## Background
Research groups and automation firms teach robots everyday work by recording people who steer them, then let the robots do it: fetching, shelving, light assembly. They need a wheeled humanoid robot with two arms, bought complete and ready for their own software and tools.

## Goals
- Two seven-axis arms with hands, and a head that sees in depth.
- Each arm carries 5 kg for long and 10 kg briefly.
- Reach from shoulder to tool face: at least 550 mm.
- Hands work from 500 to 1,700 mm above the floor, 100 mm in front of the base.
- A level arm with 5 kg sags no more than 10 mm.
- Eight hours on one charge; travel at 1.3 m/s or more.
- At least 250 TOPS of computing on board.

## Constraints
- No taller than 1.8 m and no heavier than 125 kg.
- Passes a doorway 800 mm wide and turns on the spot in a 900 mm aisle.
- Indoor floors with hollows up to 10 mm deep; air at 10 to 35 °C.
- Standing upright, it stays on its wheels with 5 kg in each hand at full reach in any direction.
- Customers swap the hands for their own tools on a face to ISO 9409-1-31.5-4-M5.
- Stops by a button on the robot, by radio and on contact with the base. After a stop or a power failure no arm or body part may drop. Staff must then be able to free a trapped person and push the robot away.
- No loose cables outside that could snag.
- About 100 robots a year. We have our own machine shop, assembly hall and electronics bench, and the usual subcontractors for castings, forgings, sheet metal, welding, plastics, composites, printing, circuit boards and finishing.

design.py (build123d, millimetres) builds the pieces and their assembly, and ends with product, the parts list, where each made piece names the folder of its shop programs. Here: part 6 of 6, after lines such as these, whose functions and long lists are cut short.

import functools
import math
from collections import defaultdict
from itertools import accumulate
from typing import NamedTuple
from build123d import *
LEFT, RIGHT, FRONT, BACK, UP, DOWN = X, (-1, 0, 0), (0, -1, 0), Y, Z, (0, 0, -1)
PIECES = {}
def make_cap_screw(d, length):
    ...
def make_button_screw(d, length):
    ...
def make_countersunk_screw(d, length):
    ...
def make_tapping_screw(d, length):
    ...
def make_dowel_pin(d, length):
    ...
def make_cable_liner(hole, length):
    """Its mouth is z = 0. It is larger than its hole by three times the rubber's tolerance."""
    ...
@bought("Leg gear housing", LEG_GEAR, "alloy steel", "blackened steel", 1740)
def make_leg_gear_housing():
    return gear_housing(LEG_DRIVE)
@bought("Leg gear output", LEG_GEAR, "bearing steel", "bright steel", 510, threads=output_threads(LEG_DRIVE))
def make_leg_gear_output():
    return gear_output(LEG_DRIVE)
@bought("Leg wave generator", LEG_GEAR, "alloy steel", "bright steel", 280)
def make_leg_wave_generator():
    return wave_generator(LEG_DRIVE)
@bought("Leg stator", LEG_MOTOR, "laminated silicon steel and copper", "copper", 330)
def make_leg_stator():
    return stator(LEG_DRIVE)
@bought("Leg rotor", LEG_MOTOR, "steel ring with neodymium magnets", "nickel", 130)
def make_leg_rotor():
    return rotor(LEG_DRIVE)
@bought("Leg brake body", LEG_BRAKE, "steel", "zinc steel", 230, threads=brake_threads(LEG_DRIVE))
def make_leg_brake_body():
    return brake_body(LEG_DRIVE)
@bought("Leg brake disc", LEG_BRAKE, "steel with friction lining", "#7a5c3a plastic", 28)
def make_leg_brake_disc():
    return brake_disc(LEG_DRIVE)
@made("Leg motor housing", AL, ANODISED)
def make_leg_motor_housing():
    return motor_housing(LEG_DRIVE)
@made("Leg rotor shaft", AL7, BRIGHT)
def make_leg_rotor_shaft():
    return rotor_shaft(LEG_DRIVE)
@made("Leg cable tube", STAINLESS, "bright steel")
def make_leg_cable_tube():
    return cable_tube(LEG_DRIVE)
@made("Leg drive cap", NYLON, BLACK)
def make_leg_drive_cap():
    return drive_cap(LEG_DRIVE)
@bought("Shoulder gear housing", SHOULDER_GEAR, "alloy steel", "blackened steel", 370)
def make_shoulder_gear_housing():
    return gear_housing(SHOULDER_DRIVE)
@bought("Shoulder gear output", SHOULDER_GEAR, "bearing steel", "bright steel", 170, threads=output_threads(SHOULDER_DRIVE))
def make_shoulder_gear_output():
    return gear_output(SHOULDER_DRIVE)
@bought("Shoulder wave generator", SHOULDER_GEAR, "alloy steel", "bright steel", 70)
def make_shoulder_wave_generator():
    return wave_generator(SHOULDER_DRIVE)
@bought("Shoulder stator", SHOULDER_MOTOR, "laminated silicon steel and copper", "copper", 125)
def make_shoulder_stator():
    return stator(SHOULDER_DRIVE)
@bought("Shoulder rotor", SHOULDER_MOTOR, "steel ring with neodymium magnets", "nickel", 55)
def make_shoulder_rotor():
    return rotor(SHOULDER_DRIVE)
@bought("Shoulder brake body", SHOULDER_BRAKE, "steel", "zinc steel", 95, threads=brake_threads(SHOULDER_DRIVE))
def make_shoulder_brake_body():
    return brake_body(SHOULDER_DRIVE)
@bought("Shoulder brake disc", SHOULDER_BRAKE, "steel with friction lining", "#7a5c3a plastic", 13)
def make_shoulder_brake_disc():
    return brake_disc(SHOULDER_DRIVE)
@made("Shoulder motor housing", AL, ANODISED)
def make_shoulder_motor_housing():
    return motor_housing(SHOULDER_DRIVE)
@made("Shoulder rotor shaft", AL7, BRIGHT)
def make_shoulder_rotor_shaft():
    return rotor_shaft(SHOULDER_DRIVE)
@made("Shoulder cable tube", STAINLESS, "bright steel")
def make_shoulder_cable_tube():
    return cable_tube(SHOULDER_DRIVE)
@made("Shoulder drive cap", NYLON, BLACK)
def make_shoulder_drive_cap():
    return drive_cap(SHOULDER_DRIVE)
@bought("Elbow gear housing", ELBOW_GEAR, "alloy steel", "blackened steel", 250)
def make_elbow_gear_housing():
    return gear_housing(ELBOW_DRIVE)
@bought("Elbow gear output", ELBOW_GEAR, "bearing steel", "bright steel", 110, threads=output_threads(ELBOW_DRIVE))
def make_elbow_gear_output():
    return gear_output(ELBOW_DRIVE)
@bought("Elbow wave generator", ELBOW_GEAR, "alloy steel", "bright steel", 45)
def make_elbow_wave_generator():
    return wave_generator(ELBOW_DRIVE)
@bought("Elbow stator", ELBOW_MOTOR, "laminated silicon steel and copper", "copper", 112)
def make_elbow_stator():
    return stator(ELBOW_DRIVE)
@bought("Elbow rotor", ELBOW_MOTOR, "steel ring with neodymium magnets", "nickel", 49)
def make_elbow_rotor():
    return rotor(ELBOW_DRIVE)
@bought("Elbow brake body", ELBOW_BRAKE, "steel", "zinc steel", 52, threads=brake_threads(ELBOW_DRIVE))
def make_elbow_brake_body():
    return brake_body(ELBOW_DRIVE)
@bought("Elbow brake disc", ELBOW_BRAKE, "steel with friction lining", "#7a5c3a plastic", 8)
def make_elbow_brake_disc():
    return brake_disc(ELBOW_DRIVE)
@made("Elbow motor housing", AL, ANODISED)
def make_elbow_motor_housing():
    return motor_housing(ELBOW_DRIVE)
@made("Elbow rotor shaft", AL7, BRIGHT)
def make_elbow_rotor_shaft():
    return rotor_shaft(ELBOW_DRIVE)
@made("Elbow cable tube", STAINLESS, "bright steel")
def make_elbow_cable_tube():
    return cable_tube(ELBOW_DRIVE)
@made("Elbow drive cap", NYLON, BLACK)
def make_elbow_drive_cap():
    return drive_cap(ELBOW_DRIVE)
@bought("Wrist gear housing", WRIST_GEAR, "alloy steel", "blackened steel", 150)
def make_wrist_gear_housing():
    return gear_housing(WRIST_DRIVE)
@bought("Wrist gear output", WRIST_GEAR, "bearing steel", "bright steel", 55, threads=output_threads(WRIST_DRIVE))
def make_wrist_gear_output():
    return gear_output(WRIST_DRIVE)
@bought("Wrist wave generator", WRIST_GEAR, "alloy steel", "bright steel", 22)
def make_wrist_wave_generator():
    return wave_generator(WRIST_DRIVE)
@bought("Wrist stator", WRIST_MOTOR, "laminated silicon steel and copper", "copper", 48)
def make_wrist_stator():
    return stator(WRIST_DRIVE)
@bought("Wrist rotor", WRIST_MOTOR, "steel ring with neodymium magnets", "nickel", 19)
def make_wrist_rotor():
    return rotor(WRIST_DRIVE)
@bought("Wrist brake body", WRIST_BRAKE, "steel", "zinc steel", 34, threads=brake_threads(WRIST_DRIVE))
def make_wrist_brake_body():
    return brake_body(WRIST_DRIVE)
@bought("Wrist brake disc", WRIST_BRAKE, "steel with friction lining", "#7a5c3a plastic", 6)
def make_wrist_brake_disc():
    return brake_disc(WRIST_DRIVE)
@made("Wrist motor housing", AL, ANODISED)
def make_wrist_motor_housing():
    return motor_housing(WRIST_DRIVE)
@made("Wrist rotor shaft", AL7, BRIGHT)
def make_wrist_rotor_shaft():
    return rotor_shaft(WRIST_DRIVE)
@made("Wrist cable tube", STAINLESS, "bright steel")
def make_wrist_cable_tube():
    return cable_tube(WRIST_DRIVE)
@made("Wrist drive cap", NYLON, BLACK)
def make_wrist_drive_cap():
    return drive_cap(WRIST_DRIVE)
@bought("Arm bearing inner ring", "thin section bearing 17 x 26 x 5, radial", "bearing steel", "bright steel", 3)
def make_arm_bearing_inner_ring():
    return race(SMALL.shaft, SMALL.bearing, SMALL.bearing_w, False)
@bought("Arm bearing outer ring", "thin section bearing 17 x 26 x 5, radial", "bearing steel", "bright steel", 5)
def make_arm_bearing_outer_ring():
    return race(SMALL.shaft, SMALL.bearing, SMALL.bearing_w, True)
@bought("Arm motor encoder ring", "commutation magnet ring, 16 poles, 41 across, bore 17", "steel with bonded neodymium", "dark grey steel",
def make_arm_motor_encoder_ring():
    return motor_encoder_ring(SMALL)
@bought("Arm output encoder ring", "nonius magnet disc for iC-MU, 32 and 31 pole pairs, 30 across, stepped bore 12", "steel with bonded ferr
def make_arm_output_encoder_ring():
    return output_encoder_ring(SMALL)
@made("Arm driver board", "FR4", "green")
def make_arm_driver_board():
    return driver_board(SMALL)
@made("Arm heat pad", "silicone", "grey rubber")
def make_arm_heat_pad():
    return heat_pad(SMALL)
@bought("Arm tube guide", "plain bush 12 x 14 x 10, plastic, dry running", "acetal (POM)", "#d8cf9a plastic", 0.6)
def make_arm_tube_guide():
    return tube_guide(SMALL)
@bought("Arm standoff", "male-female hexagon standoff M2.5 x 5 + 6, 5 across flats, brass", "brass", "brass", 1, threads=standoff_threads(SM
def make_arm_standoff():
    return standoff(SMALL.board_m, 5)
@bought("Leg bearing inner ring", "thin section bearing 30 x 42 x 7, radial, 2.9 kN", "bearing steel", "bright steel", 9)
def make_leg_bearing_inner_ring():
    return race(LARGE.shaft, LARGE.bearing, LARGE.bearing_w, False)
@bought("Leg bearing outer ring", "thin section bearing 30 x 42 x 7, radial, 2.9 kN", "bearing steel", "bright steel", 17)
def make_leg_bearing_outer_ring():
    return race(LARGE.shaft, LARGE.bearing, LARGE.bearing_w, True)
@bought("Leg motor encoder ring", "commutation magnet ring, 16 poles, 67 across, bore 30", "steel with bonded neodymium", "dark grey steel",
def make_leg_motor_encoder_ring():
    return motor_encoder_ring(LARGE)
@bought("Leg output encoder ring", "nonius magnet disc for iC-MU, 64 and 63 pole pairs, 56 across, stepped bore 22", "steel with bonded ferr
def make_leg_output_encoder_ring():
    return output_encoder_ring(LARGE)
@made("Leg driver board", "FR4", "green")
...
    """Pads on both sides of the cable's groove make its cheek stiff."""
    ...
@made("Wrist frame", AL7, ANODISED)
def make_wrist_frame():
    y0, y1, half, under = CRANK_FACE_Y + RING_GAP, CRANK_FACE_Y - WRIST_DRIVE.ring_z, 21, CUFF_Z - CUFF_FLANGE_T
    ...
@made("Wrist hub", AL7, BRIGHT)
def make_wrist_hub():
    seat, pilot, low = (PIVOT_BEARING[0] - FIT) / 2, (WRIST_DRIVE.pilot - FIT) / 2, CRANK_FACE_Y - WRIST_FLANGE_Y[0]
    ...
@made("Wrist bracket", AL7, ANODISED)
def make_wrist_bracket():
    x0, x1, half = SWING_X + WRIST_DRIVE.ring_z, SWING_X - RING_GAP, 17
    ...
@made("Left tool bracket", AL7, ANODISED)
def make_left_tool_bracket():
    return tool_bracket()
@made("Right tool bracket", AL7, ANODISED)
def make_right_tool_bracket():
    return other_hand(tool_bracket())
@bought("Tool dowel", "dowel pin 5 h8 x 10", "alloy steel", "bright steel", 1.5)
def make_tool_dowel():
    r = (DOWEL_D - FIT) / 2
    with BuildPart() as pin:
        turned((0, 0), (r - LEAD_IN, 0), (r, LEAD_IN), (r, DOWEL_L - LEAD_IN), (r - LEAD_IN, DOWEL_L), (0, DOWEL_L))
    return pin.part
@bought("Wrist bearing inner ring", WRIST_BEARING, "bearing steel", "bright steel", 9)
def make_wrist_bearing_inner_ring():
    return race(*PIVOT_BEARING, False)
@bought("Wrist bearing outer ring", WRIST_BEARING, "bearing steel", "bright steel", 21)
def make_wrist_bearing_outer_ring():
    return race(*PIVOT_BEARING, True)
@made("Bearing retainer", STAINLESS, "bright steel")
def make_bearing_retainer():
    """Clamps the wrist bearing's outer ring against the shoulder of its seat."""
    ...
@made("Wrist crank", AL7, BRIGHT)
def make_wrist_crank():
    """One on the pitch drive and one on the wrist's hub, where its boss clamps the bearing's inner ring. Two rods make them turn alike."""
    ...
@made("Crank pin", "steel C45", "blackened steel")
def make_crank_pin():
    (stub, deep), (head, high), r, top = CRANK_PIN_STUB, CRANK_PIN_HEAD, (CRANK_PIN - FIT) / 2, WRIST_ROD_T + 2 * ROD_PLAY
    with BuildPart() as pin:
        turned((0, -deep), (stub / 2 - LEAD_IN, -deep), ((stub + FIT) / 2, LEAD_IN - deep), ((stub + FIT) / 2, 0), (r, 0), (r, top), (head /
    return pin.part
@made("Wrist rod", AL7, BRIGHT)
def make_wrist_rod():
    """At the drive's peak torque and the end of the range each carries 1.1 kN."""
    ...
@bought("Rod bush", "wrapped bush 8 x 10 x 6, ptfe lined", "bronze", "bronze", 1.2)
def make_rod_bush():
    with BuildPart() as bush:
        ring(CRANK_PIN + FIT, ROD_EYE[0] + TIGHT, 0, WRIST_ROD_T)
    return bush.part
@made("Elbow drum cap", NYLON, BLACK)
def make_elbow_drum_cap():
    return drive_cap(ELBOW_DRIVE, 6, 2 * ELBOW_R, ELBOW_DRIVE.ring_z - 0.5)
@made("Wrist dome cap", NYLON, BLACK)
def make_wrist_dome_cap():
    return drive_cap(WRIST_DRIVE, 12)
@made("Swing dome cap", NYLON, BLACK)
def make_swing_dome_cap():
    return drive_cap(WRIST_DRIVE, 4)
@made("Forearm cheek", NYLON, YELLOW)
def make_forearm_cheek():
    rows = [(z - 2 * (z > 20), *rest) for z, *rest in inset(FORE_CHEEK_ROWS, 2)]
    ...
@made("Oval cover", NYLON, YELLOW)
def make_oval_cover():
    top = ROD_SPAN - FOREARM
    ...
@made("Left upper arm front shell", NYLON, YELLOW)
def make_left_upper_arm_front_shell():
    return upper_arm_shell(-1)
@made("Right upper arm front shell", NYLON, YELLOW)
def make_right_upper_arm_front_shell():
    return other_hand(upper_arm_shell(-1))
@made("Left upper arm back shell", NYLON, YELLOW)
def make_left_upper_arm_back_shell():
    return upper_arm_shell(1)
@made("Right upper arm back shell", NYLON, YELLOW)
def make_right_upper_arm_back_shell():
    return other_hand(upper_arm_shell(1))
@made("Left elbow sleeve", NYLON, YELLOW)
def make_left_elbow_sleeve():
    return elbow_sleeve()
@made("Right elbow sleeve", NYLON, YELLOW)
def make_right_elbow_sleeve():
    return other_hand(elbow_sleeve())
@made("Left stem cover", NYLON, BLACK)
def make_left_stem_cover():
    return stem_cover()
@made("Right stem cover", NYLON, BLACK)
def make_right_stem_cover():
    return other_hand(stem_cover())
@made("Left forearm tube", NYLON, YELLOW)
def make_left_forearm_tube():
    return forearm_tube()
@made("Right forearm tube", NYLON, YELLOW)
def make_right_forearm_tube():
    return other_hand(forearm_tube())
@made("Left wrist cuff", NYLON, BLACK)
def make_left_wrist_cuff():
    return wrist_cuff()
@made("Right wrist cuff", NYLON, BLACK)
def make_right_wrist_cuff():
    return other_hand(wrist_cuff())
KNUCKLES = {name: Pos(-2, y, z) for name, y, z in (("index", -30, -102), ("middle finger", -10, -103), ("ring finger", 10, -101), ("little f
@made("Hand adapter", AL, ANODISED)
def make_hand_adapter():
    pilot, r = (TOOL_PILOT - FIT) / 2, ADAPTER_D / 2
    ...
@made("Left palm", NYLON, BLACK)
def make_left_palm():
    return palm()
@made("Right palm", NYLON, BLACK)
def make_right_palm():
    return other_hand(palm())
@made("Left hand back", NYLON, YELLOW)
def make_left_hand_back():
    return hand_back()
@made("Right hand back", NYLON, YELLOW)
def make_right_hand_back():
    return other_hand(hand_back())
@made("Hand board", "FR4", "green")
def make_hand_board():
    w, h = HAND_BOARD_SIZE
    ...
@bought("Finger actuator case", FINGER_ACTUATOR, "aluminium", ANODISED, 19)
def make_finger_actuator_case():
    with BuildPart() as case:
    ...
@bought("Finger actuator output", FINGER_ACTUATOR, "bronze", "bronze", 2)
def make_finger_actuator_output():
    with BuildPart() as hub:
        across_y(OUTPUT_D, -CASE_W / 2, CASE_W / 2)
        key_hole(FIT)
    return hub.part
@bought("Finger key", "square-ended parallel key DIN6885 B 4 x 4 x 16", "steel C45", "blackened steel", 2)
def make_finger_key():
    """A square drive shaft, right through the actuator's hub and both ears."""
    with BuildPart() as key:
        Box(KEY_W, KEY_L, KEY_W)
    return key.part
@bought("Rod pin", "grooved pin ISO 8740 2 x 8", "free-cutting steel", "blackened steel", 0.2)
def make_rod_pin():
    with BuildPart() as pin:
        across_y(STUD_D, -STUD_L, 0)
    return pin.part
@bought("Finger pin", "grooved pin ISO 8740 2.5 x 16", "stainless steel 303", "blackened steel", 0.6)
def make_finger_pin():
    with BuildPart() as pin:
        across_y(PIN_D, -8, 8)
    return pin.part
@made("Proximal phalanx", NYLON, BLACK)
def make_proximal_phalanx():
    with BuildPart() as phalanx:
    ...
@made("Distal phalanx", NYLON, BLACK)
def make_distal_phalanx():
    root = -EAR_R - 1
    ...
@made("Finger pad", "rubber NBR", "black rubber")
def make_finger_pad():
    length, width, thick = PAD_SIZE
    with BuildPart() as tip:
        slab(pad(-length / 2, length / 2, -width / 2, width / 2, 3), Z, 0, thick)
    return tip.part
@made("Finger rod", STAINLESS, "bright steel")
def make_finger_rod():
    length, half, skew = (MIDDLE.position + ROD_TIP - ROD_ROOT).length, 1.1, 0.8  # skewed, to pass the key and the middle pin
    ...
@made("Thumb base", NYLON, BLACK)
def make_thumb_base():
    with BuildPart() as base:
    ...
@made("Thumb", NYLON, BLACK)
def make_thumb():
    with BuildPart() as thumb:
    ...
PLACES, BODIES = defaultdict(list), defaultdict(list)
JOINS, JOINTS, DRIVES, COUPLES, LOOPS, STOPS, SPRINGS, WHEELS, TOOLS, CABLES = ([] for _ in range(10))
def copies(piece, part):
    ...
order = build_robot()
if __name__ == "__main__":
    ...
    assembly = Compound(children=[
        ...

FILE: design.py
        *copies("Cable liner 14x15", make_cable_liner(14, 15)),  # Cable liner 14x15
        *copies("Dowel pin 3x12", make_dowel_pin(3, 12)),  # Dowel pin 3x12
        *copies("Dowel pin 6x20", make_dowel_pin(6, 20)),  # Dowel pin 6x20
        *copies("Dowel pin 6x16", make_dowel_pin(6, 16)),  # Dowel pin 6x16
        *copies("Dowel pin 2x8", make_dowel_pin(2, 8)),  # Dowel pin 2x8
        *copies("Dowel pin 8x24", make_dowel_pin(8, 24)),  # Dowel pin 8x24
        *copies("Dowel pin 2x6", make_dowel_pin(2, 6)),  # Dowel pin 2x6
        *copies("Dowel pin 2x4", make_dowel_pin(2, 4)),  # Dowel pin 2x4
        *copies("Cap screw M4x16", make_cap_screw(4, 16)),  # Cap screw M4x16
        *copies("Cap screw M3x12", make_cap_screw(3, 12)),  # Cap screw M3x12
        *copies("Cap screw M6x30", make_cap_screw(6, 30)),  # Cap screw M6x30
        *copies("Cap screw M8x14", make_cap_screw(8, 14)),  # Cap screw M8x14
        *copies("Cap screw M6x20", make_cap_screw(6, 20)),  # Cap screw M6x20
        *copies("Cap screw M3x16", make_cap_screw(3, 16)),  # Cap screw M3x16
        *copies("Cap screw M6x16", make_cap_screw(6, 16)),  # Cap screw M6x16
        *copies("Cap screw M3x8", make_cap_screw(3, 8)),  # Cap screw M3x8
        *copies("Cap screw M4x12", make_cap_screw(4, 12)),  # Cap screw M4x12
        *copies("Button screw M4x8", make_button_screw(4, 8)),  # Button screw M4x8
        *copies("Button screw M4x12", make_button_screw(4, 12)),  # Button screw M4x12
        *copies("Cap screw M5x45", make_cap_screw(5, 45)),  # Cap screw M5x45
        *copies("Cap screw M8x25", make_cap_screw(8, 25)),  # Cap screw M8x25
        *copies("Tapping screw 2.9x13", make_tapping_screw(2.9, 13)),  # Tapping screw 2.9x13
        *copies("Cap screw M6x25", make_cap_screw(6, 25)),  # Cap screw M6x25
        *copies("Cap screw M4x10", make_cap_screw(4, 10)),  # Cap screw M4x10
        *copies("Cap screw M6x14", make_cap_screw(6, 14)),  # Cap screw M6x14
        *copies("Cap screw M2.5x6", make_cap_screw(2.5, 6)),  # Cap screw M2.5x6
        *copies("Cap screw M3x6", make_cap_screw(3, 6)),  # Cap screw M3x6
        *copies("Cap screw M6x12", make_cap_screw(6, 12)),  # Cap screw M6x12
        *copies("Countersunk screw M2.5x5", make_countersunk_screw(2.5, 5)),  # Countersunk screw M2.5x5
        *copies("Countersunk screw M3x5", make_countersunk_screw(3, 5)),  # Countersunk screw M3x5
        *copies("Cap screw M3x35", make_cap_screw(3, 35)),  # Cap screw M3x35
        *copies("Cap screw M5x20", make_cap_screw(5, 20)),  # Cap screw M5x20
        *copies("Cap screw M5x25", make_cap_screw(5, 25)),  # Cap screw M5x25
        *copies("Cap screw M8x20", make_cap_screw(8, 20)),  # Cap screw M8x20
        *copies("Cap screw M5x12", make_cap_screw(5, 12)),  # Cap screw M5x12
        *copies("Cap screw M6x45", make_cap_screw(6, 45)),  # Cap screw M6x45
        *copies("Cap screw M4x14", make_cap_screw(4, 14)),  # Cap screw M4x14
        *copies("Button screw M3x8", make_button_screw(3, 8)),  # Button screw M3x8
        *copies("Cap screw M8x16", make_cap_screw(8, 16)),  # Cap screw M8x16
        *copies("Countersunk screw M3x8", make_countersunk_screw(3, 8)),  # Countersunk screw M3x8
        *copies("Cap screw M4x20", make_cap_screw(4, 20)),  # Cap screw M4x20
        *copies("Cap screw M3x10", make_cap_screw(3, 10)),  # Cap screw M3x10
        *copies("Tapping screw 4.2x16", make_tapping_screw(4.2, 16)),  # Tapping screw 4.2x16
        *copies("Tapping screw 2.9x9.5", make_tapping_screw(2.9, 9.5)),  # Tapping screw 2.9x9.5
        *copies("Cap screw M3x30", make_cap_screw(3, 30)),  # Cap screw M3x30
        *copies("Tapping screw 2.9x32", make_tapping_screw(2.9, 32)),  # Tapping screw 2.9x32
        *copies("Cap screw M3x25", make_cap_screw(3, 25)),  # Cap screw M3x25
        *copies("Tapping screw 2.9x22", make_tapping_screw(2.9, 22)),  # Tapping screw 2.9x22
        *copies("Cap screw M2.5x8", make_cap_screw(2.5, 8)),  # Cap screw M2.5x8
        *copies("Cap screw M5x10", make_cap_screw(5, 10)),  # Cap screw M5x10
    ])

    both = lambda moves: {f"{side} {joint}": value for side in ("left", "right") for joint, value in moves.items()}
    scenes = [
        (1, {"roll": 300, "neck yaw": 25}),
        (1.5, {"ankle": 42, "knee": -84, "hip": 52, "neck yaw": 0, "neck pitch": -25, **both({"shoulder pitch": 40, "shoulder roll": 12, "elbow": 25, "wrist pitch": -15, "thumb swing": -30, "thumb": -45})}),
        (0.8, both({**dict.fromkeys(KNUCKLES, 55), "thumb swing": 0, "thumb": -10, "arm twist": -12, "wrist swing": -20})),
        (1.5, {"ankle": 10, "knee": -20, "hip": 10, "waist": 45, "neck pitch": 0, **both({"elbow": 55, "forearm twist": 50})}),
        (1.2, {"waist": 0, "left shoulder roll": 60, "left wrist pitch": 30, **both(dict.fromkeys(KNUCKLES, 0))}),
    ]
    at_rest = {joint["name"]: 0 for joint in JOINTS if "range" in joint and "wheel" not in joint["name"]}
    poses = list(accumulate((moves for _, moves in scenes), lambda pose, moves: {**pose, **moves}, initial=at_rest))[1:]
    product = {
        "name": "Wheeled dual-arm humanoid robot",
        "yearly": 100,
        "pieces": {name: PIECES[name] for name in PLACES},
        "bodies": dict(BODIES),
        "joins": JOINS,
        "joints": JOINTS,
        "drives": DRIVES,
        "couples": COUPLES,
        "loops": LOOPS,
        "stops": STOPS,
        "springs": SPRINGS,
        "rolls": {"along": [0, -1, 0], "wheels": WHEELS},
        "tools": TOOLS,
        # The battery holds 2400 Wh. Nine tenths of it last 8 h at a mean of 270 W: 190 W for the 24 V loads with their converter, and 80 W for the large motors.
        # 48 V, 55 A: battery (60 A fuse, protection board) - main switch - contactor - base power board in a red 10 mm2 core, and back in a black one; both end on M5 terminals.
        #   The capped socket feeds the battery's charge port (25 A fuse, dead without a charger) through 2 x 4 mm2.
        #   The board's outlets, fused 30 A: trunk and wheel driver. The wheel driver runs each hub motor, encoder and brake by one 6 mm cable.
        # 24 V, 15 A: contactor's live side - 15 A fuse - converter - base power board, so that the safety relay and the coil are fed before the contactor closes.
        #   Its outlets: safety relay and network switch (3 A each), and the trunk (10 A). The switch feeds both lidars and both chassis cameras over their Ethernet cables.
        # Switched 24 V, 8 A: converter - safety relay's two contacts in series - third pin of the base power board's 24 V inlet, in red 1.5 mm2 cores - trunk.
        #   It feeds every brake, both neck actuators and both hands.
        # Trunk: 48 V and return in five 0.5 mm2 cores each, both 24 V rails, two stop lines, the leg's release line and the CAN FD bus, from board to board: ankle - knee - hip - waist bore - chest power board.
        #   Beside it, and past the boards, run a slim Ethernet cable from the switch to the front computer, and the stop button's four cores down to the safety relay.
        #   The chest board's 48 V outlets, fused 15 A: the waist and each arm, in three 0.5 mm2 cores a pole, with both 24 V rails (3 A), stop lines and bus,
        #   chained shoulder pitch - roll - twist - elbow - forearm - wrist pitch - wrist swing - hand board (switched 24 V and bus).
        #   Its 24 V outlets, fused 3 A: two computers, two fans, light strip; switched: both neck actuators. The stereo camera hangs on the front computer.
        # The bus branches in the chest and has three ends, the base power board and both hand boards; each closes it with 180 ohm.
        # A leg board gives its motor 23 A at peak and an arm board 14 A; their plugs take 6.5 A a contact. The drivers limit the sums to 30 A in the trunk and 15 A in an arm.
        #   Each board switches its brake, reads the output's nonius disc (iC-MU, 19 bit; leg 20 bit) and the rotor's 16-pole ring (MA730), and has its logic on 48 V or 24 V.
        #   A hand board feeds six finger actuators, each by a lead with supply, return and bus. The 24 V loads come to 280 W; all large motors run on the battery.
        # Stop: the safety relay watches the button's two opening contacts, the radio stop and both safety edges. It drops both pulsed stop lines, of which each alone shuts every bridge
        #   and the wheel driver, and opens the contactor and the switched 24 V: the spring brakes close, and neck and hands stand still.
        # Releases: each gives fused 24 V, by a two-core lead from its power board, to one group of brakes, and diodes keep it from the others. The bridges stay shut.
        #   Wheels: the latching button on the rear skirt feeds the wheel driver's release input, so that the robot can be pushed; its opening contact keeps the safety relay dropped.
        #   Arms: each has its own button beside the stop button, which works while it is held. The worms keep the hand's grip, so nothing is dropped.
        #   Waist, hip, knee, ankle: the key switch on the rear skirt feeds the trunk's release line while it is held, and each turn frees only the next of these.
        #   A board that finds its brake's supply live while the stop lines are down pulses the brake by its encoder, so that a loaded joint sinks at 15 degrees a second at most.
        # Trunk and arm cables are loose cores in a sleeve; their flat plugs pass the bores lengthwise, and a drive's outgoing lead is plugged before its cap goes on.
        #   The incoming lead is plugged through the window of a plain cap, and before a domed cap or a hand's back goes on.
        "cables": CABLES,
        "order": order,
        "show": [{"move": pose, "seconds": seconds} for pose, (seconds, _) in zip(poses, scenes)],
        "spec": {"size": [550, 682, 1636], "grams": 110000, "run_hours": 8,
                 "volts": 48, "watts": 270, "mates": [[f"{side} tool bracket-1", f"PCD {TOOL_PCD}"] for side in ("Left", "Right")],
                 "loads": [{"on": tool["on"], "newtons": 100, "way": DOWN, "at": tool["at"]} for tool in TOOLS]},
    }
